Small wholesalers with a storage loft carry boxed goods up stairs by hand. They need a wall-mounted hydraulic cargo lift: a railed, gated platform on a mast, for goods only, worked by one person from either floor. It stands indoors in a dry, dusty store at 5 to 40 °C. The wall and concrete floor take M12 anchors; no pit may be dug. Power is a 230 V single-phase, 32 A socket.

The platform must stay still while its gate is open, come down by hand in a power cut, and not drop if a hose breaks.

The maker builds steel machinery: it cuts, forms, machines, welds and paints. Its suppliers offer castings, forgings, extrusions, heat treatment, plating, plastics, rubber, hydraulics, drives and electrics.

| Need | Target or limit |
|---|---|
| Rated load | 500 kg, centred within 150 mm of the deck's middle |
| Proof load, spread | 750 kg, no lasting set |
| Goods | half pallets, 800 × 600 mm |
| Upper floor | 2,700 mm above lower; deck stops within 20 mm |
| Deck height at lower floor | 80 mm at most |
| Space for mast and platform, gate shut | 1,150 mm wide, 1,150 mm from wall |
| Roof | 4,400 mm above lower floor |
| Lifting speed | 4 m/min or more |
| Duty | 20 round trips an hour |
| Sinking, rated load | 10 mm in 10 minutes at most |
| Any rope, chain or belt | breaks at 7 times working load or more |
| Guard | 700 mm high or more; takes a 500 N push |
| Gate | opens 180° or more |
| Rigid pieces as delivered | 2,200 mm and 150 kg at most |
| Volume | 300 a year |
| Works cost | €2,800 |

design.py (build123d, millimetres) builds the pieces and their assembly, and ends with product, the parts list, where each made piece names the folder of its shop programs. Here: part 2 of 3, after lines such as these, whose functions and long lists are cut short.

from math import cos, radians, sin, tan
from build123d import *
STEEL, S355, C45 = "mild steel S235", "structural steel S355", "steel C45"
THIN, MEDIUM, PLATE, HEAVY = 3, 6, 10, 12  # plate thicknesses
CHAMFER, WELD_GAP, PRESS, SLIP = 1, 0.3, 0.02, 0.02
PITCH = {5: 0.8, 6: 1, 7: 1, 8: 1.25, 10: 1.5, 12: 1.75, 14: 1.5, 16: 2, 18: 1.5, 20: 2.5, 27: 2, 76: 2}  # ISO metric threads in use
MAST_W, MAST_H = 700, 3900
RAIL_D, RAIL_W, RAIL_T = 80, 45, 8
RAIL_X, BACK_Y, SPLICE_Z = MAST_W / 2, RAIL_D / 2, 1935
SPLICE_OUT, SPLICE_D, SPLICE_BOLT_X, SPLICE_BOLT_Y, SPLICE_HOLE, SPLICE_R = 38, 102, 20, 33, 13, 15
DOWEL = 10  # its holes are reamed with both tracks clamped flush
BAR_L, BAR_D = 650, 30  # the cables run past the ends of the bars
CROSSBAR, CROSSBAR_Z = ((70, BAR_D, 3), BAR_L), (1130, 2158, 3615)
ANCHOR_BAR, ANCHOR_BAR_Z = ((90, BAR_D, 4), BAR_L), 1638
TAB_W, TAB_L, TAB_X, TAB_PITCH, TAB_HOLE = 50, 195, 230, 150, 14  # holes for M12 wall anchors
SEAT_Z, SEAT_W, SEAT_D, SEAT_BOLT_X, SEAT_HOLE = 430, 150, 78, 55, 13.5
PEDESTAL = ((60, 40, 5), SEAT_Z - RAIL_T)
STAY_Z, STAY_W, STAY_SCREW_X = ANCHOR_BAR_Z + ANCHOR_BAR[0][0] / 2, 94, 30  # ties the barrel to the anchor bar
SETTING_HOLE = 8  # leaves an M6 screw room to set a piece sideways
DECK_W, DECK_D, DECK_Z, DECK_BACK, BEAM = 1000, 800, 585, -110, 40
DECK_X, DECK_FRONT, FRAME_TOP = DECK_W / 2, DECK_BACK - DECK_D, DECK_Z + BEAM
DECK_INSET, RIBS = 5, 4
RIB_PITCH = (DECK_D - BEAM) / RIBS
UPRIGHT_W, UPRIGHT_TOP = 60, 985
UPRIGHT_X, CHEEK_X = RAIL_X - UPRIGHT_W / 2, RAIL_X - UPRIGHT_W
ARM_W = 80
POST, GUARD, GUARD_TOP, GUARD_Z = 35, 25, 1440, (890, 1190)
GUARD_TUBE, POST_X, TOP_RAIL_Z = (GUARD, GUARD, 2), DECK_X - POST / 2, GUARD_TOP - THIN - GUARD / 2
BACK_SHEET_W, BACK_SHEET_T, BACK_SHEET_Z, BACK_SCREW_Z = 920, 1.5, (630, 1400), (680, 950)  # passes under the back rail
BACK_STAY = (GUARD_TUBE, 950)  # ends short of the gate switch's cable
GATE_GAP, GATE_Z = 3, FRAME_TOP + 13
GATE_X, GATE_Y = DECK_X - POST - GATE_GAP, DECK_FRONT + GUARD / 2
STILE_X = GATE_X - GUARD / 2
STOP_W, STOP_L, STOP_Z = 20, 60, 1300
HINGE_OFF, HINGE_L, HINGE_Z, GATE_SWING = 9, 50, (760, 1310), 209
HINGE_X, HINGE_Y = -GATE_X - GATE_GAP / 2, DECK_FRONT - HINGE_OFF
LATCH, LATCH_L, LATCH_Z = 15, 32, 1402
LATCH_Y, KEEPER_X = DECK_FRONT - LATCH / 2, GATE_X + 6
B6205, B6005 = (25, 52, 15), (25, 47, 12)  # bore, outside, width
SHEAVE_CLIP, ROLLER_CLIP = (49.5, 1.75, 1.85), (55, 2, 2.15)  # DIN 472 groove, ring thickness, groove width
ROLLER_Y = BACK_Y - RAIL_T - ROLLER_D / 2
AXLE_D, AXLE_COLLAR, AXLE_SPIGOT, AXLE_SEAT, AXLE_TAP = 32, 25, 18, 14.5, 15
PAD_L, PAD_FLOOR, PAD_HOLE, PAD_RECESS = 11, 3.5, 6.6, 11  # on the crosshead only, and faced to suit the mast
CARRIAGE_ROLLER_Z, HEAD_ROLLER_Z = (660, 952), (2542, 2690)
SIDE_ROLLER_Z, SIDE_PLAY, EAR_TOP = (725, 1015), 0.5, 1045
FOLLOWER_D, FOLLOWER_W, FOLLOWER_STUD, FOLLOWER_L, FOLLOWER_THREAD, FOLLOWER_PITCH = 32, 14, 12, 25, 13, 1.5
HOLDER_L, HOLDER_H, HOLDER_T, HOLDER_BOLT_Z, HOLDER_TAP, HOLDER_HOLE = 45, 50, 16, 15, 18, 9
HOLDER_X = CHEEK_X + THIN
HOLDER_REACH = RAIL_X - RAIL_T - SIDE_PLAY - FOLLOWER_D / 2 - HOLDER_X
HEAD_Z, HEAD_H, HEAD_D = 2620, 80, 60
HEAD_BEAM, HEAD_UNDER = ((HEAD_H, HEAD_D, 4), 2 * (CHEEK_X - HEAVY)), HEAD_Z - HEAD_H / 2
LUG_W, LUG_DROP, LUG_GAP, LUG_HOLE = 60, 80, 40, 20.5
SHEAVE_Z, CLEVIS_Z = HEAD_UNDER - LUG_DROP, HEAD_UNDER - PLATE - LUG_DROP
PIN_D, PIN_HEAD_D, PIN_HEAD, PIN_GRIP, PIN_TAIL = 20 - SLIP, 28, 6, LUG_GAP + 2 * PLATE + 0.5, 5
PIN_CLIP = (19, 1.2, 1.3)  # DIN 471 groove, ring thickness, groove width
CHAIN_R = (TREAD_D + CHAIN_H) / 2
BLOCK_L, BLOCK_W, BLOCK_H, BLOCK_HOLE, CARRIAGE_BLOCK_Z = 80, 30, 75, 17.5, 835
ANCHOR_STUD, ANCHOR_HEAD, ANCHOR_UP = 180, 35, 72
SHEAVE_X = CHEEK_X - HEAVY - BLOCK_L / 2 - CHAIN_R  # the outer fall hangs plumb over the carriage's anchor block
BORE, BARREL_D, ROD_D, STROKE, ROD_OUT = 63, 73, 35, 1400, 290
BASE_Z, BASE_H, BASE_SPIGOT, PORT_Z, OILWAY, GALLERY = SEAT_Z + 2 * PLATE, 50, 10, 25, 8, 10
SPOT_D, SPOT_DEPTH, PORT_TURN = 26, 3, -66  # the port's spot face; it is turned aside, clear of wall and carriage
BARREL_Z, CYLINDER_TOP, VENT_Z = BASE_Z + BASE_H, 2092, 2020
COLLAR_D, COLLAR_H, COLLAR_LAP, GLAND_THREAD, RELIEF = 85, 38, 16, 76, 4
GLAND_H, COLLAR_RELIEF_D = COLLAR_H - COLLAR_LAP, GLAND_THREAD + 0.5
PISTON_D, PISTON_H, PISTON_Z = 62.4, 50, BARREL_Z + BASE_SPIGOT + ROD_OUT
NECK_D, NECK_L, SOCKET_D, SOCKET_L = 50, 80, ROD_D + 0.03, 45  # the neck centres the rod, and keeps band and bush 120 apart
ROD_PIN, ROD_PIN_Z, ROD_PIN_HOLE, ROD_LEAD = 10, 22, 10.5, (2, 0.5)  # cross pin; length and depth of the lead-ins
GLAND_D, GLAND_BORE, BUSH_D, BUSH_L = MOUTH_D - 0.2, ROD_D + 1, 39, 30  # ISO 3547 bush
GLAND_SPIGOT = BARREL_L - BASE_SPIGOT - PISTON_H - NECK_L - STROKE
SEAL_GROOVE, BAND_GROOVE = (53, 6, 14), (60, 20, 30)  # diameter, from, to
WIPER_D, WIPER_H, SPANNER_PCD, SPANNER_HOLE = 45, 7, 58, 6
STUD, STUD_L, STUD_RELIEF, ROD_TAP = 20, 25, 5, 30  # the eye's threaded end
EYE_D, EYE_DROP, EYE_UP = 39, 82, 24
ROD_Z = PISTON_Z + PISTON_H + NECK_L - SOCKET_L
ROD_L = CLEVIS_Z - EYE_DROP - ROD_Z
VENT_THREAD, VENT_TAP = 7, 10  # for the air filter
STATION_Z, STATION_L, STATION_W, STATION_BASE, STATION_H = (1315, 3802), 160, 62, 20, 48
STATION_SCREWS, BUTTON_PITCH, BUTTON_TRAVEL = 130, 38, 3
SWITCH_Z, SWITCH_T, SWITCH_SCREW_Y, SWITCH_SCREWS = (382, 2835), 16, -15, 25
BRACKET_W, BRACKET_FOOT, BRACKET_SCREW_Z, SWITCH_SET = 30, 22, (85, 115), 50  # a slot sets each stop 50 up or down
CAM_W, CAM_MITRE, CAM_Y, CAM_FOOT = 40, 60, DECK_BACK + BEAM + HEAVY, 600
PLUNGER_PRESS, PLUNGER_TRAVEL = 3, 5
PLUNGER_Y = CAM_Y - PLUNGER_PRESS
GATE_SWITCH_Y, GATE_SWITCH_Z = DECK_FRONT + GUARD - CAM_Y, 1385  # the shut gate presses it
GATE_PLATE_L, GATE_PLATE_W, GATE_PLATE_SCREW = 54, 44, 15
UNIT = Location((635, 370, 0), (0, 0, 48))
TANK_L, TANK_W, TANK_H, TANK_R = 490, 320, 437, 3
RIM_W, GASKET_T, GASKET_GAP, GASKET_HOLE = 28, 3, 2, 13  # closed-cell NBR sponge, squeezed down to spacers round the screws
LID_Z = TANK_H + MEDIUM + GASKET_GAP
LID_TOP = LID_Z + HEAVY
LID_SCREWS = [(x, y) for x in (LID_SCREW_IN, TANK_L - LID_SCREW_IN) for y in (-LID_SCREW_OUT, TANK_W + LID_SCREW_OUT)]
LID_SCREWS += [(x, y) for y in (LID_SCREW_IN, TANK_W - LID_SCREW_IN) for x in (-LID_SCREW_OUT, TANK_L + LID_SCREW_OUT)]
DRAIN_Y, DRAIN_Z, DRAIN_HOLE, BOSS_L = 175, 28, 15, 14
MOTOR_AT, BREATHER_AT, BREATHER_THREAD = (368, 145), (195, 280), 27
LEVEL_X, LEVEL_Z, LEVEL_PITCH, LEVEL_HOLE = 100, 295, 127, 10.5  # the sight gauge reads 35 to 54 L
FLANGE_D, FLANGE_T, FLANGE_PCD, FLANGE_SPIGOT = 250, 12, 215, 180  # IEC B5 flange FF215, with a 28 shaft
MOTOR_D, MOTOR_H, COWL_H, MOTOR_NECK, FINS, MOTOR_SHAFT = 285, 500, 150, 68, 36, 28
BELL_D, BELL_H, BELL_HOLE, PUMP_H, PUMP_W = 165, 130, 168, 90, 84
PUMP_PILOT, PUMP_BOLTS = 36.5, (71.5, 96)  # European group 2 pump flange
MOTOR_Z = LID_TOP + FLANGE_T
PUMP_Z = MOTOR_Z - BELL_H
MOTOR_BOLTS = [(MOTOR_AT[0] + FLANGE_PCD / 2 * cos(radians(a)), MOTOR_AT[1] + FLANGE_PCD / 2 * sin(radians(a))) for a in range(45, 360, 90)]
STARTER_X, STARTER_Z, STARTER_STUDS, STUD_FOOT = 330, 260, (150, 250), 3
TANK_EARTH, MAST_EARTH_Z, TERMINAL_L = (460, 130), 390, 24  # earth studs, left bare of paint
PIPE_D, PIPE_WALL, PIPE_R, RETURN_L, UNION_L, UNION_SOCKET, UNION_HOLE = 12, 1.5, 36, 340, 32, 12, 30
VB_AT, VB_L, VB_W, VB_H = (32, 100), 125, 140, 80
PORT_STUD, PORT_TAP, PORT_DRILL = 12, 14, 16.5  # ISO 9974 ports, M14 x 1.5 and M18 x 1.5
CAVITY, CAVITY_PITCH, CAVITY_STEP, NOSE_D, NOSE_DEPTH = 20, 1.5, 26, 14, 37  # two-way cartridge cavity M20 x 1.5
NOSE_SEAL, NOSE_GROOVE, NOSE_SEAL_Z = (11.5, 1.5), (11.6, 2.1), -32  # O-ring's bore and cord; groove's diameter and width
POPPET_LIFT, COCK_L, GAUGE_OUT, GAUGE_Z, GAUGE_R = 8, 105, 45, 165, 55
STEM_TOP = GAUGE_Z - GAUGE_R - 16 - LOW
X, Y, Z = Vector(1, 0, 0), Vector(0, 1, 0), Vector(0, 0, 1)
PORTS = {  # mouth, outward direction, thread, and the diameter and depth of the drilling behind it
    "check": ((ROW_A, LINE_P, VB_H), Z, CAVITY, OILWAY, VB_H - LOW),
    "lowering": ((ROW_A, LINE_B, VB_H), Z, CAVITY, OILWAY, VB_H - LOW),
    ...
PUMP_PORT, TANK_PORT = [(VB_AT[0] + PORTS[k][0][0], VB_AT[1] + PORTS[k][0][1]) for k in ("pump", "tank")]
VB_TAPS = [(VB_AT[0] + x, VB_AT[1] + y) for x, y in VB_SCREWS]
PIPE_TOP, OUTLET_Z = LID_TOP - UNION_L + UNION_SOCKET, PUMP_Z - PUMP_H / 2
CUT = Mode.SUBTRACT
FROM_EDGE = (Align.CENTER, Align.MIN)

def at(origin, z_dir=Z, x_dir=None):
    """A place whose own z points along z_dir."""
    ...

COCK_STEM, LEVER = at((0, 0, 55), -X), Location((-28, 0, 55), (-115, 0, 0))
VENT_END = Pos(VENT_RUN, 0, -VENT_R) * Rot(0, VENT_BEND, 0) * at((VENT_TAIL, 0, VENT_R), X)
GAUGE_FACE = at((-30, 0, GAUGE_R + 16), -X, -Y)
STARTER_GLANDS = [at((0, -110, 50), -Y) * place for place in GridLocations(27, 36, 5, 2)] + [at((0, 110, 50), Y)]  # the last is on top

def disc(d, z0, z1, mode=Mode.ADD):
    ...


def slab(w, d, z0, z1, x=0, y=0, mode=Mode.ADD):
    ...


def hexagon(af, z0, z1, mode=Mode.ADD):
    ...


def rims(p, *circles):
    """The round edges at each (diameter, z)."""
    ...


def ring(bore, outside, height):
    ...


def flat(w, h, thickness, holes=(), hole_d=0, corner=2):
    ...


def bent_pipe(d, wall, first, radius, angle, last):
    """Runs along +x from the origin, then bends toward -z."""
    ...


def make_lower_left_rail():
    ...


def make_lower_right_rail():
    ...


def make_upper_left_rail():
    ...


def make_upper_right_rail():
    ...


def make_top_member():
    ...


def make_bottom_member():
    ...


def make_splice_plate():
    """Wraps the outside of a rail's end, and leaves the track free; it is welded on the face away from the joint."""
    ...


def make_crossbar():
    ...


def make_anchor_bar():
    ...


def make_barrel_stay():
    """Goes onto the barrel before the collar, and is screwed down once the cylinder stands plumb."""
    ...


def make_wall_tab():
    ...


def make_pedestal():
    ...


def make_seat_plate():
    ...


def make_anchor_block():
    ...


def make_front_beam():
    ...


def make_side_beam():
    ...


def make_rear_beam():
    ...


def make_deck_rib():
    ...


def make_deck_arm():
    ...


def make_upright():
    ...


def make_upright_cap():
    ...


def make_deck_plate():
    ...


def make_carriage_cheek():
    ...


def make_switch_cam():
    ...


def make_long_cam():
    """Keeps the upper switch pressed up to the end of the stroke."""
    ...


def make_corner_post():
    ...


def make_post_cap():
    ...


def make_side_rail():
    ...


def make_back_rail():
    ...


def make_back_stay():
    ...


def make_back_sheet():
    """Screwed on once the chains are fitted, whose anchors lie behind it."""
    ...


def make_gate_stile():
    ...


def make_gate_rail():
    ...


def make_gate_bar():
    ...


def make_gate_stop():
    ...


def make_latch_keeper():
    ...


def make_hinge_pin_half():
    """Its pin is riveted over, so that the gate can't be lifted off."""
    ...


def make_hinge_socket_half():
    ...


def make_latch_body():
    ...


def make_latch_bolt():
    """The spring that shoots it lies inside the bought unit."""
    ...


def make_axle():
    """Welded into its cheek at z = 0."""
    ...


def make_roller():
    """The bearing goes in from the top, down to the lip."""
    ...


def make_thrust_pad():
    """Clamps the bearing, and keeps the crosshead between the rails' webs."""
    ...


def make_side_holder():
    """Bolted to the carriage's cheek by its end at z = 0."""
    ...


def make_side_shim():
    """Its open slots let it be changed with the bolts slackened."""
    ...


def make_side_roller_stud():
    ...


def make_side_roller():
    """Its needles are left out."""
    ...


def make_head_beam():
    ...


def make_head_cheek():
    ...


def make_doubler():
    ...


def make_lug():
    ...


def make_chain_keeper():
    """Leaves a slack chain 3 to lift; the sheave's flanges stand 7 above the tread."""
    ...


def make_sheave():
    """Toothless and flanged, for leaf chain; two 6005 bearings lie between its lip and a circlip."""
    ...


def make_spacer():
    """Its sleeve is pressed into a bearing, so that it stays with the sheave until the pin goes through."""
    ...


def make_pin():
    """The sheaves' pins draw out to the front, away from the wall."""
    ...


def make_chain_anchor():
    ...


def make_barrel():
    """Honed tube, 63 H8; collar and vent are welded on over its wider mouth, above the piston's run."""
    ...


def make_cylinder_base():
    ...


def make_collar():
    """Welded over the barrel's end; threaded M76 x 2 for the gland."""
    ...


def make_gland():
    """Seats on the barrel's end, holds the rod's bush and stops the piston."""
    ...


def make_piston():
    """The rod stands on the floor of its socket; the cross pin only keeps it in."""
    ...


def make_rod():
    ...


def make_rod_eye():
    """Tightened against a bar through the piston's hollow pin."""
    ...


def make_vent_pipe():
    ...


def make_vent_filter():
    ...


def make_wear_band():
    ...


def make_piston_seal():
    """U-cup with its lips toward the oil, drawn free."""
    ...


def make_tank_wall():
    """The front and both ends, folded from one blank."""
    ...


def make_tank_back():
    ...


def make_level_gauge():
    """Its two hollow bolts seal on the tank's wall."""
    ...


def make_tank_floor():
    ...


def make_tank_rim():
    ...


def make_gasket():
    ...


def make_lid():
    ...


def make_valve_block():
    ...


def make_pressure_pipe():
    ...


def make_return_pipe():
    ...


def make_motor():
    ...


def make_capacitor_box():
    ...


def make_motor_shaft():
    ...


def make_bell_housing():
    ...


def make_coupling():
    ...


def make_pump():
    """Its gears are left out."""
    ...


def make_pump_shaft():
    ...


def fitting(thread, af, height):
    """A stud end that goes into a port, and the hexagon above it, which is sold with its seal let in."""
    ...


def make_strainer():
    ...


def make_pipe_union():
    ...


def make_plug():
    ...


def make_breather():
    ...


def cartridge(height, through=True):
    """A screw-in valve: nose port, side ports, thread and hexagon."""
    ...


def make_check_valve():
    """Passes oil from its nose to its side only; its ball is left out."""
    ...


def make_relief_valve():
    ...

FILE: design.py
def make_throttle_valve():
    with BuildPart() as p:
        cartridge(60)
    return p.part


def make_throttle_knob():
    with BuildPart() as p:
        disc(36, 60, 100)
        with PolarLocations(19, 10):
            disc(6, 60, 100, CUT)  # grip flutes
    return p.part


def make_unloading_valve():
    """Drawn shut, as while its coil is on; its poppet is left out."""
    with BuildPart() as p:
        cartridge(96, through=False)
    return p.part


def make_lowering_valve():
    with BuildPart() as p:
        cartridge(96)
        disc(10.1, -25, 96, CUT)
        disc(13.1, 70, 80 + POPPET_LIFT, CUT)
    return p.part


def make_poppet():
    """Lifted by the coil, or by its knob when the power is off."""
    with BuildPart() as p:
        disc(10, -25, 100)
        disc(13, 72, 80)
        disc(20, 100, 110)
    return p.part


def make_override_cap():
    """Locked over the poppet's knob, with room for its lift."""
    with BuildPart() as p:
        disc(30, 92, 124)
        disc(24, 92, 120, CUT)
    return p.part


def make_coil():
    with BuildPart() as p:
        disc(48, 30, 92)
        slab(40, 34, 42, 84, -35)  # DIN 43650 plug
        Hole(18 / 2)
    return p.part


def make_shut_off_valve():
    with BuildPart() as p:
        fitting(18, 24, 14)
        disc(22, 14, 30)
        hexagon(34, 30, COCK_L - 25)
        disc(22, COCK_L - 25, COCK_L - 12)
        disc(18, COCK_L - 12, COCK_L)
        Hole(GALLERY / 2)
        with Locations(COCK_STEM):
            disc(20, 0, 24)
            disc(20.1, -10, 10, CUT)
            disc(10.1, 0, 24, CUT)
    return p.part


def make_valve_lever():
    with BuildPart() as p:
        with Locations(COCK_STEM):
            disc(20, -10, 10)
            disc(10, 10, 26)
            disc(22, 26, 30)
        disc(GALLERY, 0, COCK_L, CUT)
        with Locations(LEVER):
            slab(4, 12, 0, 125)
    return p.part


def make_lever_grip():
    with BuildPart() as p:
        with Locations(LEVER):
            disc(30, 110, 148)
            slab(3.8, 11.8, 110, 125, mode=CUT)  # stretched over the lever
        fillet(p.edges().filter_by(GeomType.CIRCLE), 8)
    return p.part


def make_gauge_stem():
    with BuildPart() as p:
        fitting(14, 19, 10)
        disc(16, 10, GAUGE_OUT)
        with Locations(at((0, 0, GAUGE_OUT), Y)):
            disc(20, -12, STEM_TOP - 18)
            disc(26, STEM_TOP - 18, STEM_TOP)
            disc(14, STEM_TOP - PORT_TAP, STEM_TOP, CUT)
            disc(6, -4, STEM_TOP, CUT)
        disc(5, -PORT_TAP, GAUGE_OUT, CUT)
    return p.part


def make_gauge_case():
    with BuildPart() as p:
        fitting(14, 19, 20)
        with Locations(GAUGE_FACE):
            disc(2 * GAUGE_R - 6, -55, 0)
            disc(2 * GAUGE_R, -6, 8)
            disc(2 * GAUGE_R - 12, 0, 8, CUT)
    return p.part


def make_gauge_dial():
    with BuildPart() as p:
        disc(2 * GAUGE_R - 12, 0, 2)
        Hole(3 / 2)
        with PolarLocations(GAUGE_R - 14, 11, -45, 270, endpoint=True):
            slab(10, 1.5, 1.5, 2, mode=CUT)
    return p.part


def make_gauge_pointer():
    with BuildPart() as p:
        disc(10, 2, 4)
        disc(3, 0, 2)
        with Locations(Rot(0, 0, 117)):
            slab(46, 2.5, 2, 4, 13)
    return p.part


def hose_route():
    """The hose's two ends, on the burst valve and on the shut-off valve."""
    end = port("cylinder") * Pos(0, 0, COCK_L - 10)
    return Rot(0, 0, PORT_TURN) * at((0, BARREL_D / 2 + 32, BASE_Z + PORT_Z), Y), end


def make_hose():
    """Runs behind the right rail, in front of the wall, and bends to R130 at least; it has an elbow at the valve."""
    with BuildPart() as p:
        ends = hose_route()
        tails = [ends[0] * Pos(0, 0, 18), ends[1] * at((-31, 0, 48), -X)]
        a, b = [Plane(tail * Pos(0, 0, 32)) for tail in tails]
        lane = BACK_Y + 22
        with BuildLine() as path:
            Spline(a.origin, (170, lane, a.origin.Z), tangents=(a.z_dir, X))
            Spline((170, lane, a.origin.Z), (RAIL_X + 20, lane, b.origin.Z), tangents=(X, X))
            Spline((RAIL_X + 20, lane, b.origin.Z), b.origin, tangents=(X, -b.z_dir), tangent_scalars=(1.5, 1.5))
        with BuildSketch(a):
            Circle(19 / 2)
            Circle(GALLERY / 2, mode=CUT)
        sweep(path=path.wire())
        add(ends[1] * at((0, 0, 17), X, Z) * bent_pipe(14, 2, 1, 30, 90, 1))
        with Locations(*tails):
            disc(23, 0, 32)  # ferrule
            disc(GALLERY, 0, 32, CUT)
        with Locations(*ends):
            hexagon(22, 0, 18)  # swivel nut
            disc(18, 0, 10, CUT)
            disc(GALLERY, 0, 18, CUT)
    return p.part


def make_burst_valve():
    with BuildPart() as p:
        fitting(18, 22, 33)
        disc(18, 33, 45)
        Hole(8 / 2)
    return p.part


# ---------------------------------------------------------------- controls

def station_screw_holes():
    with GridLocations(0, STATION_SCREWS, 1, 2):
        Hole(5.5 / 2)
        disc(10, 40, STATION_H, CUT)


def make_station_base():
    with BuildPart() as p:
        with BuildSketch():
            RectangleRounded(STATION_W, STATION_L, 6)
        extrude(amount=STATION_BASE)
        with Locations(at((0, -STATION_L / 2, STATION_BASE / 2), -Y)):
            disc(16, 0, 18)  # cable gland
        station_screw_holes()
    return p.part


def make_station_cover():
    with BuildPart() as p:
        with BuildSketch(Plane.XY.offset(STATION_BASE)):
            RectangleRounded(STATION_W, STATION_L, 6)
        extrude(amount=STATION_H - STATION_BASE)
        fillet(p.edges().group_by(Axis.Z)[-1], 5)
        with GridLocations(0, BUTTON_PITCH, 1, 3):
            disc(30, STATION_H, STATION_H + 4)
            disc(22.2, STATION_H - 8 - BUTTON_TRAVEL, STATION_H + 4, CUT)
        station_screw_holes()
    return p.part


def make_button():
    with BuildPart() as p:
        disc(22, -8, 10)
        fillet(rims(p, (22, 10)), 2)
    return p.part


def make_stop_button():
    with BuildPart() as p:
        disc(22, -8, 12)
        disc(34, 12, 22)
        fillet(rims(p, (34, 22)), 6)
    return p.part


def make_switch_bracket():
    with BuildPart() as p:
        low, high = BRACKET_SCREW_Z[0] - SWITCH_SET, BRACKET_SCREW_Z[1] + SWITCH_SET
        with BuildSketch():
            with Locations((0, -BRACKET_FOOT)):
                RectangleRounded(BRACKET_W, BRACKET_FOOT + high + BRACKET_W / 2, 5, align=FROM_EDGE)
            with Locations((0, (low + high) / 2)):
                SlotCenterToCenter(high - low, SETTING_HOLE, 90, mode=CUT)
            with GridLocations(0, SWITCH_SCREWS, 1, 2):
                Circle(5 / 2, mode=CUT)
        extrude(amount=MEDIUM)
    return p.part

def make_gate_switch_plate():
    return flat(GATE_PLATE_L, GATE_PLATE_W, MEDIUM, [(GATE_PLATE_SCREW, s * SWITCH_SCREWS / 2) for s in (-1, 1)], 5)


def make_limit_switch():
    """Its plunger points along -y; z = 0 is its mid-plane."""
    with BuildPart() as p:
        slab(40, 44, -SWITCH_T / 2, SWITCH_T / 2, 0, SWITCH_SCREW_Y - 3)
        with Locations((0, SWITCH_SCREW_Y)), GridLocations(SWITCH_SCREWS, 0, 2, 1):
            Hole(5.2 / 2)
        with Locations(at((0, 0, 0), -Y)):
            disc(14, 40, 47)
            disc(10, -16, -4)  # cable gland
            disc(8.1, 30, 47, CUT)
            disc(11.1, 25, 35, CUT)
    return p.part


def make_plunger():
    with BuildPart() as p:
        with Locations(at((0, 0, 0), -Y)):
            disc(11, 25 + PLUNGER_TRAVEL, 35)
            disc(8, 35, 53)
        with Locations((0, PLUNGER_Y + 6)):
            disc(12, -2.5, 2.5)
    return p.part


def make_starter_box():
    with BuildPart() as p:
        slab(200, 280, 0, 3)
        with GridLocations(*STARTER_STUDS, 2, 2):
            Hole(7 / 2)
        slab(200, 220, 3, 100)
        with Locations(STARTER_GLANDS):
            disc(24, 0, 16)  # M20 cable glands
    return p.part


def make_mains_plug():
    with BuildPart() as p:
        disc(57, -46, 0)
        disc(51, -46, 0, CUT)
        disc(66, 0, 90)
        disc(36, 90, 120)  # cord grip
        with PolarLocations(12.5, 3):
            disc(6, -45, 0)
    return p.part


def make_earth_terminal():
    with BuildPart() as p:
        disc(12, 0, 1)
        slab(5, 12, 0, 1, 0, -6)
        Hole(6.4 / 2)
        with Locations(at((0, 0, 0.5), -Y)):
            disc(6, 11, TERMINAL_L)
    return p.part


# ---------------------------------------------------------------- standard parts

HEX = {6: (10, 4, 5.2), 8: (13, 5.3, 6.8), 10: (16, 6.4, 8.4), 12: (18, 7.5, 10.8), 16: (24, 10, 14.8)}  # across flats, head, nut
CAP = {5: 8.5, 6: 10, 8: 13}


def bolt(d, length):
    with BuildPart() as p:
        hexagon(HEX[d][0], 0, HEX[d][1])
        disc(d, -length, 0)
    return p.part


def cap_screw(d, length):
    with BuildPart() as p:
        disc(CAP[d], 0, d)
        disc(d, -length, 0)
        hexagon(0.8 * d, 0.45 * d, d, CUT)
    return p.part


def nut(d, locking=False):
    with BuildPart() as p:
        af, _, height = HEX[d]
        hexagon(af, 0, height)
        if locking:
            disc(0.9 * af, height, height + 0.3 * d)
        Hole(d / 2)
    return p.part


def circlip(d, thickness, _):
    with BuildPart() as p:
        disc(d, 0, thickness)
        Hole(d / 2 - 4)
        slab(d / 2, 12, 0, thickness, d / 2, mode=CUT)
    return p.part


def shaft_circlip(d, thickness, _):
    with BuildPart() as p:
        disc(d + 5.2, 0, thickness)
        Hole(d / 2)
        slab(d, 5, 0, thickness, d / 2, mode=CUT)
    return p.part


def thin_nut(d):
    with BuildPart() as p:
        hexagon(HEX[d][0], 0, d / 2)
        Hole(d / 2)
    return p.part


def dowel(d, length):
    with BuildPart() as p:
        disc(d, 0, length)
        chamfer(p.edges().filter_by(GeomType.CIRCLE), CHAMFER)
    return p.part


def weld_stud():
    with BuildPart() as p:
        disc(18, -STUD_FOOT, 0)
        disc(6, 0, 12)
    return p.part


def port(name):
    return UNIT * Pos(*VB_AT, LID_TOP) * at(*PORTS[name][:2])


if __name__ == "__main__":
    SIDES = (-1, 1)

    deck_mid, deck_y = DECK_Z + BEAM / 2, (DECK_FRONT + DECK_BACK) / 2
    corners = [(s * POST_X, y) for y in (DECK_FRONT + POST / 2, DECK_BACK - POST / 2) for s in SIDES]
    axles = [at((s * CHEEK_X, k * ROLLER_Y, z), s * X) for pair in (CARRIAGE_ROLLER_Z, HEAD_ROLLER_Z) for s in SIDES for k, z in zip((1, -1), pair)]
    cheeks = [at((x, 0, 0), X) for x in (-CHEEK_X, CHEEK_X - HEAVY)]
    sheaves = [at((s * SHEAVE_X, 0, SHEAVE_Z), -Y) for s in SIDES]
    pins = [*[at(sheave.position, Y) for sheave in sheaves], at((0, 0, CLEVIS_Z), -X)]
    holders = [at((s * HOLDER_X, -HOLDER_T / 2, z), s * X, -s * Z) for s in SIDES for z in SIDE_ROLLER_Z]
    followers = [holder * at((0, HOLDER_T / 2, HOLDER_REACH), Y) for holder in holders]
    lugs = [at((s * SHEAVE_X, 0, SHEAVE_Z), -Y) for s in SIDES] + [at((0, 0, CLEVIS_Z), X)]
    blocks = [Pos(s * (SHEAVE_X - CHAIN_R), 0, ANCHOR_BAR_Z) * Rot(0, 0, 90) for s in SIDES] + [Pos(s * (SHEAVE_X + CHAIN_R), 0, CARRIAGE_BLOCK_Z) for s in SIDES]
    anchors = [Pos(block.position) for block in blocks]
    splice_bolts = [Pos(s * (RAIL_X + SPLICE_BOLT_X), k * SPLICE_BOLT_Y, SPLICE_Z) for s in SIDES for k in SIDES]
    stations = [at((RAIL_X, 0, z), X) for z in STATION_Z]
    brackets = [at((s * RAIL_X, SWITCH_SCREW_Y, z), s * X, s * Y) for s, z in zip(SIDES, SWITCH_Z)]
    gate_plate = at((DECK_X - POST, GATE_SWITCH_Y + SWITCH_SCREW_Y, GATE_SWITCH_Z), -X, -Y)
    switch_seats = [place * Pos(0, 0, MEDIUM) for place in (*brackets, gate_plate)]
    switches = [at((seat * Pos(0, 0, SWITCH_T / 2)).position - Y * SWITCH_SCREW_Y, -X, Z) for seat in switch_seats]
    set_screws = [b * Pos(0, z, MEDIUM) for b in brackets for z in BRACKET_SCREW_Z] + [Pos(s * STAY_SCREW_X, BACK_Y + BAR_D / 2, STAY_Z + MEDIUM) for s in SIDES]
    vent = Pos(BARREL_D / 2, 0, VENT_Z)
    vent_end = vent * VENT_END
    level = UNIT * at((LEVEL_X, TANK_W, LEVEL_Z), Y, -X)
    cartridges = ("check", "relief", "throttle", "lowering", "unloading")
    latch = at((GATE_X, LATCH_Y, LATCH_Z), X)
    motor, pump = UNIT * Pos(*MOTOR_AT, MOTOR_Z), UNIT * Pos(*MOTOR_AT, PUMP_Z)
    capacitor = motor * Rot(0, 0, -45) * Pos(MOTOR_D / 2 - 15, 0, 115)
    starter = UNIT * at((STARTER_X, TANK_W + STUD_FOOT, STARTER_Z), Y, -X)
    studs = [starter * place for place in GridLocations(*STARTER_STUDS, 2, 2)]
    earths = [UNIT * at((TANK_EARTH[0], TANK_W + STUD_FOOT, TANK_EARTH[1]), Y, -X), at((0, PEDESTAL[0][1] / 2 + STUD_FOOT, MAST_EARTH_Z), Y, -Z)]
    mains_plug = UNIT * at((STARTER_X + 130, TANK_W + 280, 33), -Y)
    drain = UNIT * at((0, DRAIN_Y, DRAIN_Z), -X)
    gauge = port("gauge") * at((0, STEM_TOP, GAUGE_OUT), Y)
    burst = Rot(0, 0, PORT_TURN) * at((0, BARREL_D / 2 - SPOT_DEPTH, BASE_Z + PORT_Z), Y)
    cock = port("cylinder") * Rot(0, 0, 180)
    flip = Rot(180, 0, 0)

    def copies(places, piece):
        return [place * piece for place in places]

    assembly = Compound(children=[
        at((-RAIL_X, 0, 0), Z, -Y) * make_lower_left_rail(),  # Lower left rail-1
        at((RAIL_X, 0, 0), Z, Y) * make_lower_right_rail(),  # Lower right rail-1
        at((-RAIL_X, 0, MAST_H), -Z, Y) * make_upper_left_rail(),  # Upper left rail-1
        at((RAIL_X, 0, MAST_H), -Z, -Y) * make_upper_right_rail(),  # Upper right rail-1
        at((-RAIL_X, 0, 0), X, Y) * make_bottom_member(),  # Bottom member-1
        at((-RAIL_X, 0, MAST_H), X, -Y) * make_top_member(),  # Top member-1
        *copies([at((s * RAIL_X, 0, z), Z, s * X) for z in (SPLICE_Z - HEAVY, SPLICE_Z) for s in SIDES], make_splice_plate()),  # Splice plate
        *copies([b * Pos(0, 0, HEAVY) for b in splice_bolts], bolt(12, 45)),  # Splice bolt
        *copies([b * flip * Pos(0, 0, HEAVY) for b in splice_bolts], nut(12, True)),  # Splice nut
        *copies([Pos(s * (RAIL_X + SPLICE_BOLT_X), 0, SPLICE_Z - HEAVY) for s in SIDES], dowel(DOWEL, 2 * HEAVY)),  # Splice dowel
        *copies([at((-BAR_L / 2, BACK_Y + BAR_D / 2, z), X, Z) for z in CROSSBAR_Z], make_crossbar()),  # Crossbar
        *copies([at((s * TAB_X, BACK_Y + BAR_D, z), Y) for z in CROSSBAR_Z for s in SIDES], make_wall_tab()),  # Wall tab
        at((-BAR_L / 2, BACK_Y + BAR_D / 2, ANCHOR_BAR_Z), X, Z) * make_anchor_bar(),  # Anchor bar-1
        *copies(blocks, make_anchor_block()),  # Anchor block
        Pos(0, 0, RAIL_T) * make_pedestal(),  # Pedestal-1
        Pos(0, 0, SEAT_Z) * make_seat_plate(),  # Seat plate-1

        at((DECK_X - BEAM / 2, DECK_FRONT + BEAM / 2, deck_mid), -X, Y) * make_front_beam(),  # Front beam-1
        *copies([at((s * (DECK_X - BEAM / 2), DECK_FRONT + BEAM / 2, deck_mid), Y, -s * X) for s in SIDES], make_side_beam()),  # Side beam
        *copies([at((s * (DECK_X - BEAM / 2), DECK_BACK - BEAM / 2, deck_mid), -s * X, -Y) for s in SIDES], make_rear_beam()),  # Rear beam
        *copies([at((s * (CHEEK_X + ARM_W / 2), DECK_FRONT + BEAM, deck_mid), Y) for s in SIDES], make_deck_arm()),  # Deck arm
        *copies([at((-CHEEK_X, DECK_BACK - BEAM / 2 - k * RIB_PITCH, deck_mid), X) for k in range(RIBS)], make_deck_rib()),  # Deck rib
        Pos(0, deck_y, FRAME_TOP) * make_deck_plate(),  # Deck plate-1
        *copies([Pos(s * UPRIGHT_X, DECK_BACK + BEAM / 2, FRAME_TOP) for s in SIDES], make_upright()),  # Upright
        *copies([Pos(s * UPRIGHT_X, DECK_BACK + BEAM / 2, UPRIGHT_TOP - THIN) for s in SIDES], make_upright_cap()),  # Upright cap
        *copies(cheeks, make_carriage_cheek()),  # Carriage cheek
        at((-RAIL_X, CAM_Y - HEAVY / 2, UPRIGHT_TOP), -Z, Y) * make_switch_cam(),  # Switch cam-1
        at((RAIL_X, CAM_Y - HEAVY / 2, CAM_FOOT), Z, Y) * make_long_cam(),  # Long cam-1
        *copies([Pos(x, y, FRAME_TOP) for x, y in corners], make_corner_post()),  # Corner post
        *copies([Pos(x, y, GUARD_TOP - THIN) for x, y in corners], make_post_cap()),  # Post cap
        *copies([at((s * POST_X, DECK_FRONT + POST, z), Y) for s in SIDES for z in (*GUARD_Z, TOP_RAIL_Z)], make_side_rail()),  # Side rail
        at((POST - DECK_X, DECK_BACK - POST / 2, TOP_RAIL_Z), X) * make_back_rail(),  # Back rail-1
        at((-BACK_STAY[1] / 2, DECK_BACK + GUARD / 2, GUARD_Z[1]), X) * make_back_stay(),  # Back stay-1
        at((0, DECK_BACK, sum(BACK_SHEET_Z) / 2), -Y) * make_back_sheet(),  # Back sheet-1
        *copies([at((s * UPRIGHT_X, DECK_BACK - BACK_SHEET_T, z), -Y) for s in SIDES for z in BACK_SCREW_Z], cap_screw(6, 16)),  # Sheet screw
        at((DECK_X - POST - STOP_W / 2, DECK_FRONT + GUARD, STOP_Z), Y) * make_gate_stop(),  # Gate stop-1
        gate_plate * Pos(GATE_PLATE_SCREW, 0) * Rot(0, 0, 180) * make_gate_switch_plate(),  # Gate switch plate-1
        at((KEEPER_X, LATCH_Y, LATCH_Z), X) * make_latch_keeper(),  # Latch keeper-1
        *copies([at((s * STILE_X, GATE_Y, GATE_Z + GUARD / 2), Z, -s * X) for s in SIDES], make_gate_stile()),  # Gate stile
        *copies([at((-STILE_X, GATE_Y, GATE_Z + GUARD / 2), X, Z), at((-STILE_X, GATE_Y, GUARD_TOP - GUARD / 2), X, -Z)], make_gate_rail()),  # Gate rail
        *copies([at((GUARD / 2 - STILE_X, GATE_Y, z), X) for z in GUARD_Z], make_gate_bar()),  # Gate bar
        *copies([Pos(HINGE_X, HINGE_Y, z) for z in HINGE_Z], make_hinge_pin_half()),  # Hinge pin half
        *copies([Pos(HINGE_X, HINGE_Y, z) for z in HINGE_Z], make_hinge_socket_half()),  # Hinge socket half
        latch * make_latch_body(),  # Latch body-1
        latch * make_latch_bolt(),  # Latch bolt-1

        *copies(axles, make_axle()),  # Axle
        *copies([a * Pos(0, 0, AXLE_COLLAR) for a in axles], ring(B6205[0], 33.6, B6205[2])),  # Roller inner ring
        *copies([a * Pos(0, 0, AXLE_COLLAR) for a in axles], ring(34.2, *B6205[1:])),  # Roller outer ring
        *copies([a * Pos(0, 0, AXLE_COLLAR + B6205[2]) * flip for a in axles], make_roller()),  # Roller
        *copies([a * Pos(0, 0, AXLE_COLLAR) * flip for a in axles], circlip(*ROLLER_CLIP)),  # Roller circlip
        *copies([a * Pos(0, 0, AXLE_COLLAR + B6205[2]) for a in axles[:4]], ring(PAD_HOLE, AXLE_D, PAD_FLOOR)),  # End washer
        *copies([a * Pos(0, 0, AXLE_COLLAR + B6205[2]) for a in axles[4:]], make_thrust_pad()),  # Thrust pad
        *copies([a * Pos(0, 0, AXLE_COLLAR + B6205[2] + PAD_FLOOR) for a in axles], cap_screw(6, 16)),  # Pad screw
        *copies(holders, make_side_holder()),  # Side holder
        *copies([h * Pos(0, 0, -THIN) for h in holders], make_side_shim()),  # Side shim
        *copies([h * at((k * HOLDER_BOLT_Z, 0, -THIN - HEAVY), -Z) for h in holders for k in SIDES], bolt(8, 30)),  # Holder bolt
        *copies(followers, make_side_roller_stud()),  # Side roller stud
        *copies(followers, make_side_roller()),  # Side roller
        *copies([f * flip * Pos(0, 0, HOLDER_T) for f in followers], thin_nut(FOLLOWER_STUD)),  # Side roller nut

        at((HEAVY - CHEEK_X, 0, HEAD_Z), X, Z) * make_head_beam(),  # Head beam-1
        *copies(cheeks, make_head_cheek()),  # Head cheek
        Pos(0, 0, HEAD_UNDER - PLATE) * make_doubler(),  # Doubler-1
        *copies([lug * Pos(0, 0, z) for lug in lugs for z in (-LUG_GAP / 2 - PLATE, LUG_GAP / 2)], make_lug()),  # Lug
        *copies([s * Pos(0, 0, -PLATE / 2) for s in sheaves], make_chain_keeper()),  # Chain keeper
        *copies(sheaves, make_sheave()),  # Sheave
        *copies([s * Pos(0, 0, z) for s in sheaves for z in (-B6005[2], 0)], ring(B6005[0], 32, B6005[2])),  # Sheave inner ring
        *copies([s * Pos(0, 0, z) for s in sheaves for z in (-B6005[2], 0)], ring(32.6, *B6005[1:])),  # Sheave outer ring
        *copies([s * Pos(0, 0, B6005[2]) for s in sheaves], circlip(*SHEAVE_CLIP)),  # Sheave circlip
        *copies([s * side * Pos(0, 0, -B6005[2]) for s in sheaves for side in (Location(), flip)], make_spacer()),  # Spacer
        *copies([p * Pos(0, 0, -PIN_GRIP / 2) for p in pins], make_pin()),  # Pin
        *copies([p * Pos(0, 0, PIN_GRIP / 2) for p in pins], shaft_circlip(*PIN_CLIP)),  # Pin circlip
        *copies([a * Pos(0, 0, ANCHOR_UP) for a in anchors], make_chain_anchor()),  # Chain anchor
        *copies([a * Pos(0, 0, z) for z in (BLOCK_H / 2, -BLOCK_H / 2 - HEX[16][2], -BLOCK_H / 2 - 2 * HEX[16][2]) for a in anchors], nut(16)),  # Anchor nut

        Pos(0, 0, SEAT_Z + PLATE) * make_seat_plate(),  # Cylinder foot-1
        Pos(0, 0, BASE_Z) * Rot(0, 0, PORT_TURN) * make_cylinder_base(),  # Cylinder base-1
        Pos(0, 0, BARREL_Z) * make_barrel(),  # Barrel-1

        Pos(0, 0, STAY_Z) * make_barrel_stay(),  # Barrel stay-1
        Pos(0, 0, CYLINDER_TOP - COLLAR_H) * make_collar(),  # Collar-1
        Pos(0, 0, CYLINDER_TOP - GLAND_H) * make_gland(),  # Gland-1
        Pos(0, 0, CYLINDER_TOP - GLAND_H - GLAND_SPIGOT) * ring(ROD_D + 0.06, BUSH_D + 2 * PRESS, BUSH_L),  # Rod bush-1
        Pos(0, 0, CYLINDER_TOP - WIPER_H) * ring(ROD_D - 0.6, WIPER_D + 0.2, WIPER_H),  # Wiper-1
        Pos(0, 0, PISTON_Z + PISTON_H) * make_piston(),  # Piston-1
        Pos(0, 0, PISTON_Z + SEAL_GROOVE[1] + 1) * make_piston_seal(),  # Piston seal-1
        Pos(0, 0, PISTON_Z + BAND_GROOVE[1]) * make_wear_band(),  # Wear band-1
        Pos(0, 0, ROD_Z) * make_rod(),  # Rod-1
        at((0, -NECK_D / 2, ROD_Z + ROD_PIN_Z), Y) * ring(ROD_PIN - 4, ROD_PIN + PRESS, NECK_D),  # Rod pin-1
        at((0, 0, CLEVIS_Z - EYE_DROP), -Z, Y) * make_rod_eye(),  # Rod eye-1
        vent * make_vent_pipe(),  # Vent pipe-1
        vent_end * make_vent_filter(),  # Vent filter-1
        *copies([Pos(s * SEAT_BOLT_X, 0, BASE_Z) for s in SIDES], bolt(12, 40)),  # Foot bolt
        *copies([Pos(s * SEAT_BOLT_X, 0, SEAT_Z) * flip for s in SIDES], nut(12, True)),  # Foot nut
        burst * make_burst_valve(),  # Burst valve-1
        Location() * make_hose(),  # Hose-1

        UNIT * Pos(TANK_L / 2, TANK_W / 2) * make_tank_floor(),  # Tank floor-1
        UNIT * make_tank_wall(),  # Tank wall-1
        UNIT * at((THIN, TANK_W, THIN), -Y) * make_tank_back(),  # Tank back-1
        level * make_level_gauge(),  # Level gauge-1
        *copies([level * at((0, s * LEVEL_PITCH / 2, -THIN), -Z) for s in SIDES], nut(10)),  # Level nut
        UNIT * Pos(0, 0, TANK_H) * make_tank_rim(),  # Tank rim-1
        UNIT * Pos(0, 0, LID_Z - GASKET_GAP) * make_gasket(),  # Gasket-1

        *copies([UNIT * Pos(x, y, LID_Z - GASKET_GAP) for x, y in LID_SCREWS], ring(6.4, 12, GASKET_GAP)),  # Lid spacer
        UNIT * Pos(0, 0, LID_Z) * make_lid(),  # Lid-1
        *copies([UNIT * Pos(x, y, LID_TOP) for x, y in LID_SCREWS], bolt(6, 20)),  # Lid screw
        drain * ring(14, 26, BOSS_L),  # Drain boss-1
        *copies([*(port("plug " + k) for k in "PBTA"), drain * Pos(0, 0, BOSS_L)], make_plug()),  # Plug
        UNIT * Pos(*BREATHER_AT, LID_TOP) * make_breather(),  # Breather-1
        UNIT * Pos(*MOTOR_AT, LID_TOP) * make_bell_housing(),  # Bell housing-1
        motor * make_motor(),  # Motor-1
        motor * make_motor_shaft(),  # Motor shaft-1
        capacitor * make_capacitor_box(),  # Capacitor box-1
        *copies([UNIT * Pos(x, y, MOTOR_Z + FLANGE_T) for x, y in MOTOR_BOLTS], ring(13, 24, 2.5)),  # Motor washer
        *copies([UNIT * Pos(x, y, MOTOR_Z + FLANGE_T + 2.5) for x, y in MOTOR_BOLTS], bolt(12, 40)),  # Motor bolt
        pump * make_coupling(),  # Coupling-1
        pump * make_pump(),  # Pump-1
        pump * make_pump_shaft(),  # Pump shaft-1
        *copies([pump * Pos(0, 0, -15) * place * flip for place in GridLocations(*PUMP_BOLTS, 2, 2)], cap_screw(8, 30)),  # Pump screw
        pump * at((0, 0, -PUMP_H), -Z) * make_strainer(),  # Strainer-1
        *copies([pump * at((-PUMP_W / 2, 0, -PUMP_H / 2), -X), port("pump"), port("tank")], make_pipe_union()),  # Pipe union
        UNIT * at((*PUMP_PORT, PIPE_TOP), -X, -Z) * make_pressure_pipe(),  # Pressure pipe-1
        UNIT * Pos(*TANK_PORT, PIPE_TOP - RETURN_L) * make_return_pipe(),  # Return pipe-1
        UNIT * Pos(*VB_AT, LID_TOP) * make_valve_block(),  # Valve block-1
        *copies([UNIT * Pos(x, y, LID_TOP + VB_H) for x, y in VB_TAPS], cap_screw(8, 90)),  # Block screw
        port("check") * make_check_valve(),  # Check valve-1
        port("relief") * make_relief_valve(),  # Relief valve-1
        port("throttle") * make_throttle_valve(),  # Throttle valve-1
        port("throttle") * make_throttle_knob(),  # Throttle knob-1
        port("unloading") * make_unloading_valve(),  # Unloading valve-1
        port("unloading") * Rot(0, 0, 180) * make_coil(),  # Unloading coil-1
        port("lowering") * make_lowering_valve(),  # Lowering valve-1
        port("lowering") * make_poppet(),  # Poppet-1
        port("lowering") * make_coil(),  # Coil-1
        port("lowering") * make_override_cap(),  # Override cap-1
        *copies([port(name) * Pos(0, 0, NOSE_SEAL_Z) for name in cartridges], Torus(sum(NOSE_SEAL) / 2, NOSE_SEAL[1] / 2)),  # Nose seal
        cock * make_shut_off_valve(),  # Shut-off valve-1
        cock * make_valve_lever(),  # Valve lever-1
        cock * make_lever_grip(),  # Lever grip-1
        port("gauge") * make_gauge_stem(),  # Gauge stem-1
        gauge * make_gauge_case(),  # Gauge case-1
        gauge * GAUGE_FACE * make_gauge_dial(),  # Gauge dial-1
        gauge * GAUGE_FACE * make_gauge_pointer(),  # Gauge pointer-1

        *copies(studs + earths, weld_stud()),  # Weld stud
        starter * make_starter_box(),  # Starter box-1
        *copies(earths, make_earth_terminal()),  # Earth terminal
        *copies([s * Pos(0, 0, 3) for s in studs] + [s * Pos(0, 0, 1) for s in earths], nut(6, True)),  # Stud nut
        mains_plug * make_mains_plug(),  # Mains plug-1
        *copies(stations, make_station_base()),  # Station base
        *copies(stations, make_station_cover()),  # Station cover
        *copies([s * Pos(0, y, STATION_H) for s in stations for y in (BUTTON_PITCH, 0)], make_button()),  # Button
        *copies([s * Pos(0, -BUTTON_PITCH, STATION_H) for s in stations], make_stop_button()),  # Stop button
        *copies([s * Pos(0, k * STATION_SCREWS / 2, 40) for s in stations for k in SIDES], cap_screw(5, 45)),  # Station screw
        *copies(switches, make_limit_switch()),  # Limit switch
        *copies([*switches[:2], switches[2] * Pos(0, PLUNGER_PRESS)], make_plunger()),  # Plunger
        *copies([seat * Pos(0, k * SWITCH_SCREWS / 2, SWITCH_T) for seat in switch_seats for k in SIDES], cap_screw(5, 20)),  # Switch screw
        *copies(brackets, make_switch_bracket()),  # Switch bracket
        *copies(set_screws, ring(6.4, 17, 3)),  # Setting washer
        *copies([s * Pos(0, 0, 3) for s in set_screws], cap_screw(6, 16)),  # Setting screw
    ])

    BLUE, BLACK, RED = "#0f62c8 paint", "black paint", "#b5231c plastic"

    def made(material, finish, *names):
        return {name: {"folder": name.lower().replace(" ", "_"), "material": material, "finish": finish} for name in names}

    def thread(male, d, z0, z1, pitch=None, place=Location()):
        return {"male": male, "d": d, "pitch": pitch or PITCH[d], "from": list((place * Pos(0, 0, z0)).position), "to": list((place * Pos(0, 0, z1)).position)}

    def stud_end(d, pitch=None):
        return thread(True, d, 0, -PORT_STUD, pitch)

    def unit(name, finish, material, grams, *threads, **more):
        return {"bought": name, "finish": finish, "material": material, "grams": grams, "threads": list(threads), **more}

    MOTOR = "single-phase motor 230 V 3 kW 1400 rpm, frame 132 with the reduced flange FF215"
    PUMP = "gear pump 5 cm3, group 2"
    STATION = "button station 24 V: up, down, latching stop"
    LOWERING = "solenoid poppet valve 24 V AC 20 W, normally closed, with manual override under a locked cap, M20x1.5"
    UNLOADING = "solenoid poppet valve 24 V AC 20 W, normally open, opens within 0.1 s, M20x1.5"
    THROTTLE, COCK = "throttle cartridge M20x1.5", "ball valve DN10 315 bar"
    GAUGE, SWITCH = "pressure gauge 100 mm, 0 to 100 bar", "roller plunger limit switch 24 V"
    HINGE, SPRING_BOLT = "weld-on hinge 16 x 100 with a riveted pin", "weld-on slam bolt 10 mm, sprung shut"
    FOLLOWER = "cam follower KRV 32, sealed"
    cavity = stud_end(CAVITY, CAVITY_PITCH)

    pieces = {
        **made(S355, BLUE, "Lower left rail", "Lower right rail", "Upper left rail", "Upper right rail", "Bottom member", "Top member",
               "Anchor bar", "Deck arm", "Upright", "Carriage cheek", "Head beam", "Head cheek", "Axle", "Splice plate"),
        **made(STEEL, BLUE, "Switch bracket", "Long cam", "Gate switch plate", "Crossbar", "Wall tab", "Anchor block", "Pedestal", "Seat plate", "Front beam", "Side beam",
               "Rear beam", "Deck rib", "Upright cap", "Switch cam", "Corner post", "Post cap", "Side rail", "Back rail", "Gate stop",
               "Latch keeper", "Gate stile", "Gate rail", "Gate bar", "Back stay", "Back sheet", "Doubler", "Lug", "Chain keeper", "Tank floor", "Tank wall", "Tank back", "Tank rim", "Lid"),
        **made(STEEL, "#93a0b8 paint", "Deck plate"),
        "Cylinder foot": {"folder": "seat_plate", "material": STEEL, "finish": BLACK},
        **made(S355, BLACK, "Cylinder base", "Barrel", "Collar"),
        **made(STEEL, BLACK, "Vent pipe", "Barrel stay"),
        **made(C45, "blackened steel", "Roller", "Rod eye"),
        **made(C45, BLUE, "Sheave"),
        **made(C45, "zinc steel", "Pin"),
        **made(C45, "steel", "Piston"),
        **made("hardened shaft steel", "chrome", "Rod"),
        **made("cast iron", "blackened steel", "Gland"),
        **made("phosphor bronze", "bronze", "Thrust pad"),
        **made(STEEL, "zinc steel", "Side holder", "Side shim", "Spacer", "Pressure pipe", "Return pipe"),
        **made("foam", "black rubber", "Gasket"),
        **made("aluminium 6061-T6", "#1c2a8c anodised", "Valve block"),
        **{name: {"bought": size} for name, size in {
            "Splice bolt": "ISO4017 M12x45", "Splice nut": "ISO7040 M12", "Splice dowel": "ISO2338 10x24", "Pad screw": "ISO4762 M6x16",
            "Holder bolt": "ISO4017 M8x30", "Side roller nut": "ISO4035 M12x1.5", "Setting screw": "ISO4762 M6x16", "Level nut": "ISO4032 M10",
            "Nose seal": "ORING 11.5x1.5", "Anchor nut": "ISO4032 M16", "Foot bolt": "ISO4017 M12x40", "Foot nut": "ISO7040 M12",
            "Lid screw": "ISO4017 M6x20", "Motor bolt": "ISO4017 M12x40", "Motor washer": "ISO7089 M12", "Pump screw": "ISO4762 M8x30",
            "Block screw": "ISO4762 M8x90", "Sheet screw": "ISO4762 M6x16", "Stud nut": "ISO7040 M6", "Station screw": "ISO4762 M5x45", "Switch screw": "ISO4762 M5x20",
            "Roller inner ring": "BEARING 6205", "Roller outer ring": "BEARING 6205",
            "Sheave inner ring": "BEARING 6005", "Sheave outer ring": "BEARING 6005"}.items()},
        "Hinge pin half": unit(HINGE, BLUE, STEEL, 110),
        "Hinge socket half": unit(HINGE, BLUE, STEEL, 75),
        "Latch body": unit(SPRING_BOLT, BLUE, STEEL, 35),
        "Latch bolt": unit(SPRING_BOLT, BLUE, STEEL, 35),
        "Roller circlip": unit("internal circlip DIN 472 52x2", "blackened steel", "spring steel", 8, flexible=True),
        "Sheave circlip": unit("internal circlip DIN 472 47x1.75", "blackened steel", "spring steel", 6, flexible=True),
        "Pin circlip": unit("external circlip DIN 471 20x1.2", "blackened steel", "spring steel", 2),
        "End washer": unit("shaft end washer 6.6x32x3.5", "zinc steel", STEEL, 21),
        "Setting washer": unit("thick washer DIN 7349 M6", "zinc steel", STEEL, 5),
        "Side roller stud": unit(FOLLOWER, "steel", "bearing steel 100Cr6", 55, thread(True, FOLLOWER_STUD, FOLLOWER_THREAD - FOLLOWER_L, -FOLLOWER_L, FOLLOWER_PITCH)),
        "Side roller": unit(FOLLOWER, "steel", "bearing steel 100Cr6", 50),
        "Rod bush": unit("PTFE-lined dry bush 35x39x30", "bronze", "phosphor bronze", 52),
        "Rod pin": unit("spring pin ISO 8752 10x50", "blackened steel", "spring steel", 19),
        "Vent filter": unit("sintered bronze breather M7", "bronze", "sintered bronze", 3, thread(True, VENT_THREAD, 0, -6)),
        "Level gauge": unit("oil sight gauge, 127 mm centres, M10, with seals", "clear", "PA6", 120, *[thread(True, 10, 0, -15, place=Pos(0, s * LEVEL_PITCH / 2)) for s in SIDES]),
        "Chain anchor": unit("leaf chain anchor M16 for LL1044", "blackened steel", "alloy steel 42CrMo4", 380, thread(True, 16, 0, -ANCHOR_STUD)),
        "Wiper": unit("steel-cased rod wiper 35x45x7", "black rubber", "rubber NBR", 8),
        "Piston seal": unit("piston U-cup seal 63x53x7", "black rubber", "rubber NBR", 8),
        "Wear band": unit("split piston guide band 63x60x9.7", "brown plastic", "PTFE", 6, flexible=True),
        "Burst valve": unit("hose-burst valve M18x1.5, 25 L/min", "zinc steel", STEEL, 110, stud_end(18), thread(True, 18, 33, 45)),
        "Hose": unit("hydraulic hose 2SN DN10 330 bar with swivel nuts M18x1.5, one on an elbow", "black rubber", "rubber NBR", 520, *[thread(False, 18, 0, 10, place=end) for end in hose_route()]),
        "Lid spacer": unit("spacer washer 6.4x12x2", "zinc steel", STEEL, 1),
        "Drain boss": unit("weld-on boss M14x1.5", BLUE, STEEL, 35, thread(False, 14, 0, BOSS_L)),
        "Plug": unit("hexagon plug M14x1.5 with seal", "zinc steel", STEEL, 30, stud_end(14)),
        "Breather": unit("filler breather M27x2", "black plastic", "PA6", 40, stud_end(BREATHER_THREAD)),
        "Bell housing": unit("bell housing, FF215 to group 2 pump", "#a9b3a0 paint", "aluminium A356", 3800,
                             *[thread(False, 8, FLANGE_T - BELL_H, FLANGE_T - BELL_H + 15, place=place) for place in GridLocations(*PUMP_BOLTS, 2, 2)]),
        "Motor": unit(MOTOR, "#8fae9c paint", "cast iron", 52000),
        "Motor shaft": unit(MOTOR, "steel", C45, 600),
        "Capacitor box": unit(MOTOR, "black plastic", "PA6-GF30 V0", 1500),
        "Coupling": unit("keyed jaw coupling 28/15", "aluminium", "aluminium 6061-T6", 800),
        "Pump": unit(PUMP, "aluminium", "aluminium 6061-T6", 2300, thread(False, 18, 0, -PORT_TAP, place=at((-PUMP_W / 2, 0, -PUMP_H / 2), -X)), thread(False, 18, -PUMP_H, PORT_TAP - PUMP_H)),
        "Pump shaft": unit(PUMP, "steel", C45, 100),
        "Strainer": unit("suction strainer 125 um with stem M18x1.5", "zinc steel", STEEL, 300, stud_end(18)),
        "Pipe union": unit("cutting-ring union 12L, M18x1.5", "zinc steel", STEEL, 80, stud_end(18)),
        "Check valve": unit("check valve cartridge M20x1.5", "chrome", STEEL, 150, cavity),
        "Relief valve": unit("relief valve cartridge M20x1.5, set to 52 bar", "chrome", STEEL, 160, cavity),
        "Throttle valve": unit(THROTTLE, "chrome", STEEL, 150, cavity),
        "Throttle knob": unit(THROTTLE, "black plastic", "PA6", 30),
        "Lowering valve": unit(LOWERING, "chrome", STEEL, 170, cavity),
        "Poppet": unit(LOWERING, "blackened steel", C45, 60),
        "Coil": unit(LOWERING, "black plastic", "PBT-GF30 V0", 300),
        "Override cap": unit(LOWERING, "chrome", STEEL, 80),
        "Unloading valve": unit(UNLOADING, "chrome", STEEL, 230, cavity),
        "Unloading coil": unit(UNLOADING, "black plastic", "PBT-GF30 V0", 300),
        "Shut-off valve": unit(COCK, "chrome", STEEL, 550, stud_end(18), thread(True, 18, COCK_L - 12, COCK_L)),
        "Valve lever": unit(COCK, "chrome", STEEL, 80),
        "Lever grip": unit(COCK, "black plastic", "PVC", 25),
        "Gauge stem": unit("gauge elbow M14x1.5", "brass", "brass CW617N", 260, stud_end(14), thread(False, 14, STEM_TOP, STEM_TOP - PORT_TAP, place=at((0, 0, GAUGE_OUT), Y))),
        "Gauge case": unit(GAUGE, "chrome", "stainless steel 304", 600, stud_end(14)),
        "Gauge dial": unit(GAUGE, "white paint", "aluminium 5052-H32", 20),
        "Gauge pointer": unit(GAUGE, BLACK, "aluminium 5052-H32", 1),
        "Weld stud": unit("weld stud M6x12 on an 18x3 foot", "steel", STEEL, 9, thread(True, 6, 0, 12)),
        "Earth terminal": unit("ring terminal M6 for a 6 mm2 earth wire", "zinc steel", "copper", 3),
        "Starter box": unit("motor starter 230 V 3 kW with mains and control fuses, contactor, overload relay, earth stud and control transformer 230 V to 24 V 60 VA", "light grey paint", "steel DC01", 4500),
        "Mains plug": unit("mains plug IEC 60309, 230 V 32 A with earth", "#2a4fa8 plastic", "PA6 V0", 200),
        "Station base": unit(STATION, "black plastic", "ABS V0", 120),
        "Station cover": unit(STATION, "#f29a2e plastic", "ABS V0", 90),
        "Button": unit(STATION, "black plastic", "ABS V0", 5),
        "Stop button": unit(STATION, RED, "ABS V0", 10),
        "Limit switch": unit(SWITCH, "black plastic", "PA6-GF30", 70),
        "Plunger": unit(SWITCH, "blackened steel", C45, 15),
    }

    # Threads between made pieces; these, and all screws in tapped holes, are set with locking compound
    pieces["Collar"]["threads"] = [thread(False, GLAND_THREAD, COLLAR_LAP + RELIEF, COLLAR_H)]
    pieces["Gland"]["threads"] = [thread(True, GLAND_THREAD, 0, GLAND_H)]
    pieces["Rod eye"]["threads"] = [thread(True, STUD, STUD_RELIEF, STUD_L)]
    pieces["Rod"]["threads"] = [thread(False, STUD, ROD_L, ROD_L - ROD_TAP)]

    def n(name, *numbers):
        return [f"{name}-{k}" for k in numbers or [1]]

    def upto(name, count):
        return n(name, *range(1, count + 1))

    def one(*names):
        return [name + "-1" for name in names]

    def join(how, firsts, seconds):
        """Pairs off two lists; a list of one goes with each of the other."""
        count = max(len(firsts), len(seconds))
        return [[firsts[k * len(firsts) // count], seconds[k * len(seconds) // count], how] for k in range(count)]

    def weld(firsts, seconds):
        return join("weld", firsts, seconds)  # MIG

    def put(names, way=None, travel=60):
        return {"put": names, "from": list(way), "travel": travel} if way else {"put": names}

    def lead(names, *moves):
        return {"put": names, "path": [list(move) for move in moves]}

    def group(name, steps, way, travel=60):
        return [{"group": name, "steps": steps}, put(["@" + name], way, travel)]

    def axis(place):
        return (place * Pos(0, 0, 1)).position - place.position

    def fit_axles(numbers):
        return [put(n("Axle", k), axis(axles[k - 1])) for k in numbers]

    def fit_rollers(numbers):
        steps = []
        for k in numbers:
            out = axis(axles[k - 1])
            steps += group(f"roller {k}", [put(n("Roller", k)), put(n("Roller inner ring", k) + n("Roller outer ring", k), -out),
                                           put(n("Roller circlip", k), -out)], out)
            steps += [put(n("End washer", k) if k < 5 else n("Thrust pad", k - 4), out), put(n("Pad screw", k), out)]
        return steps
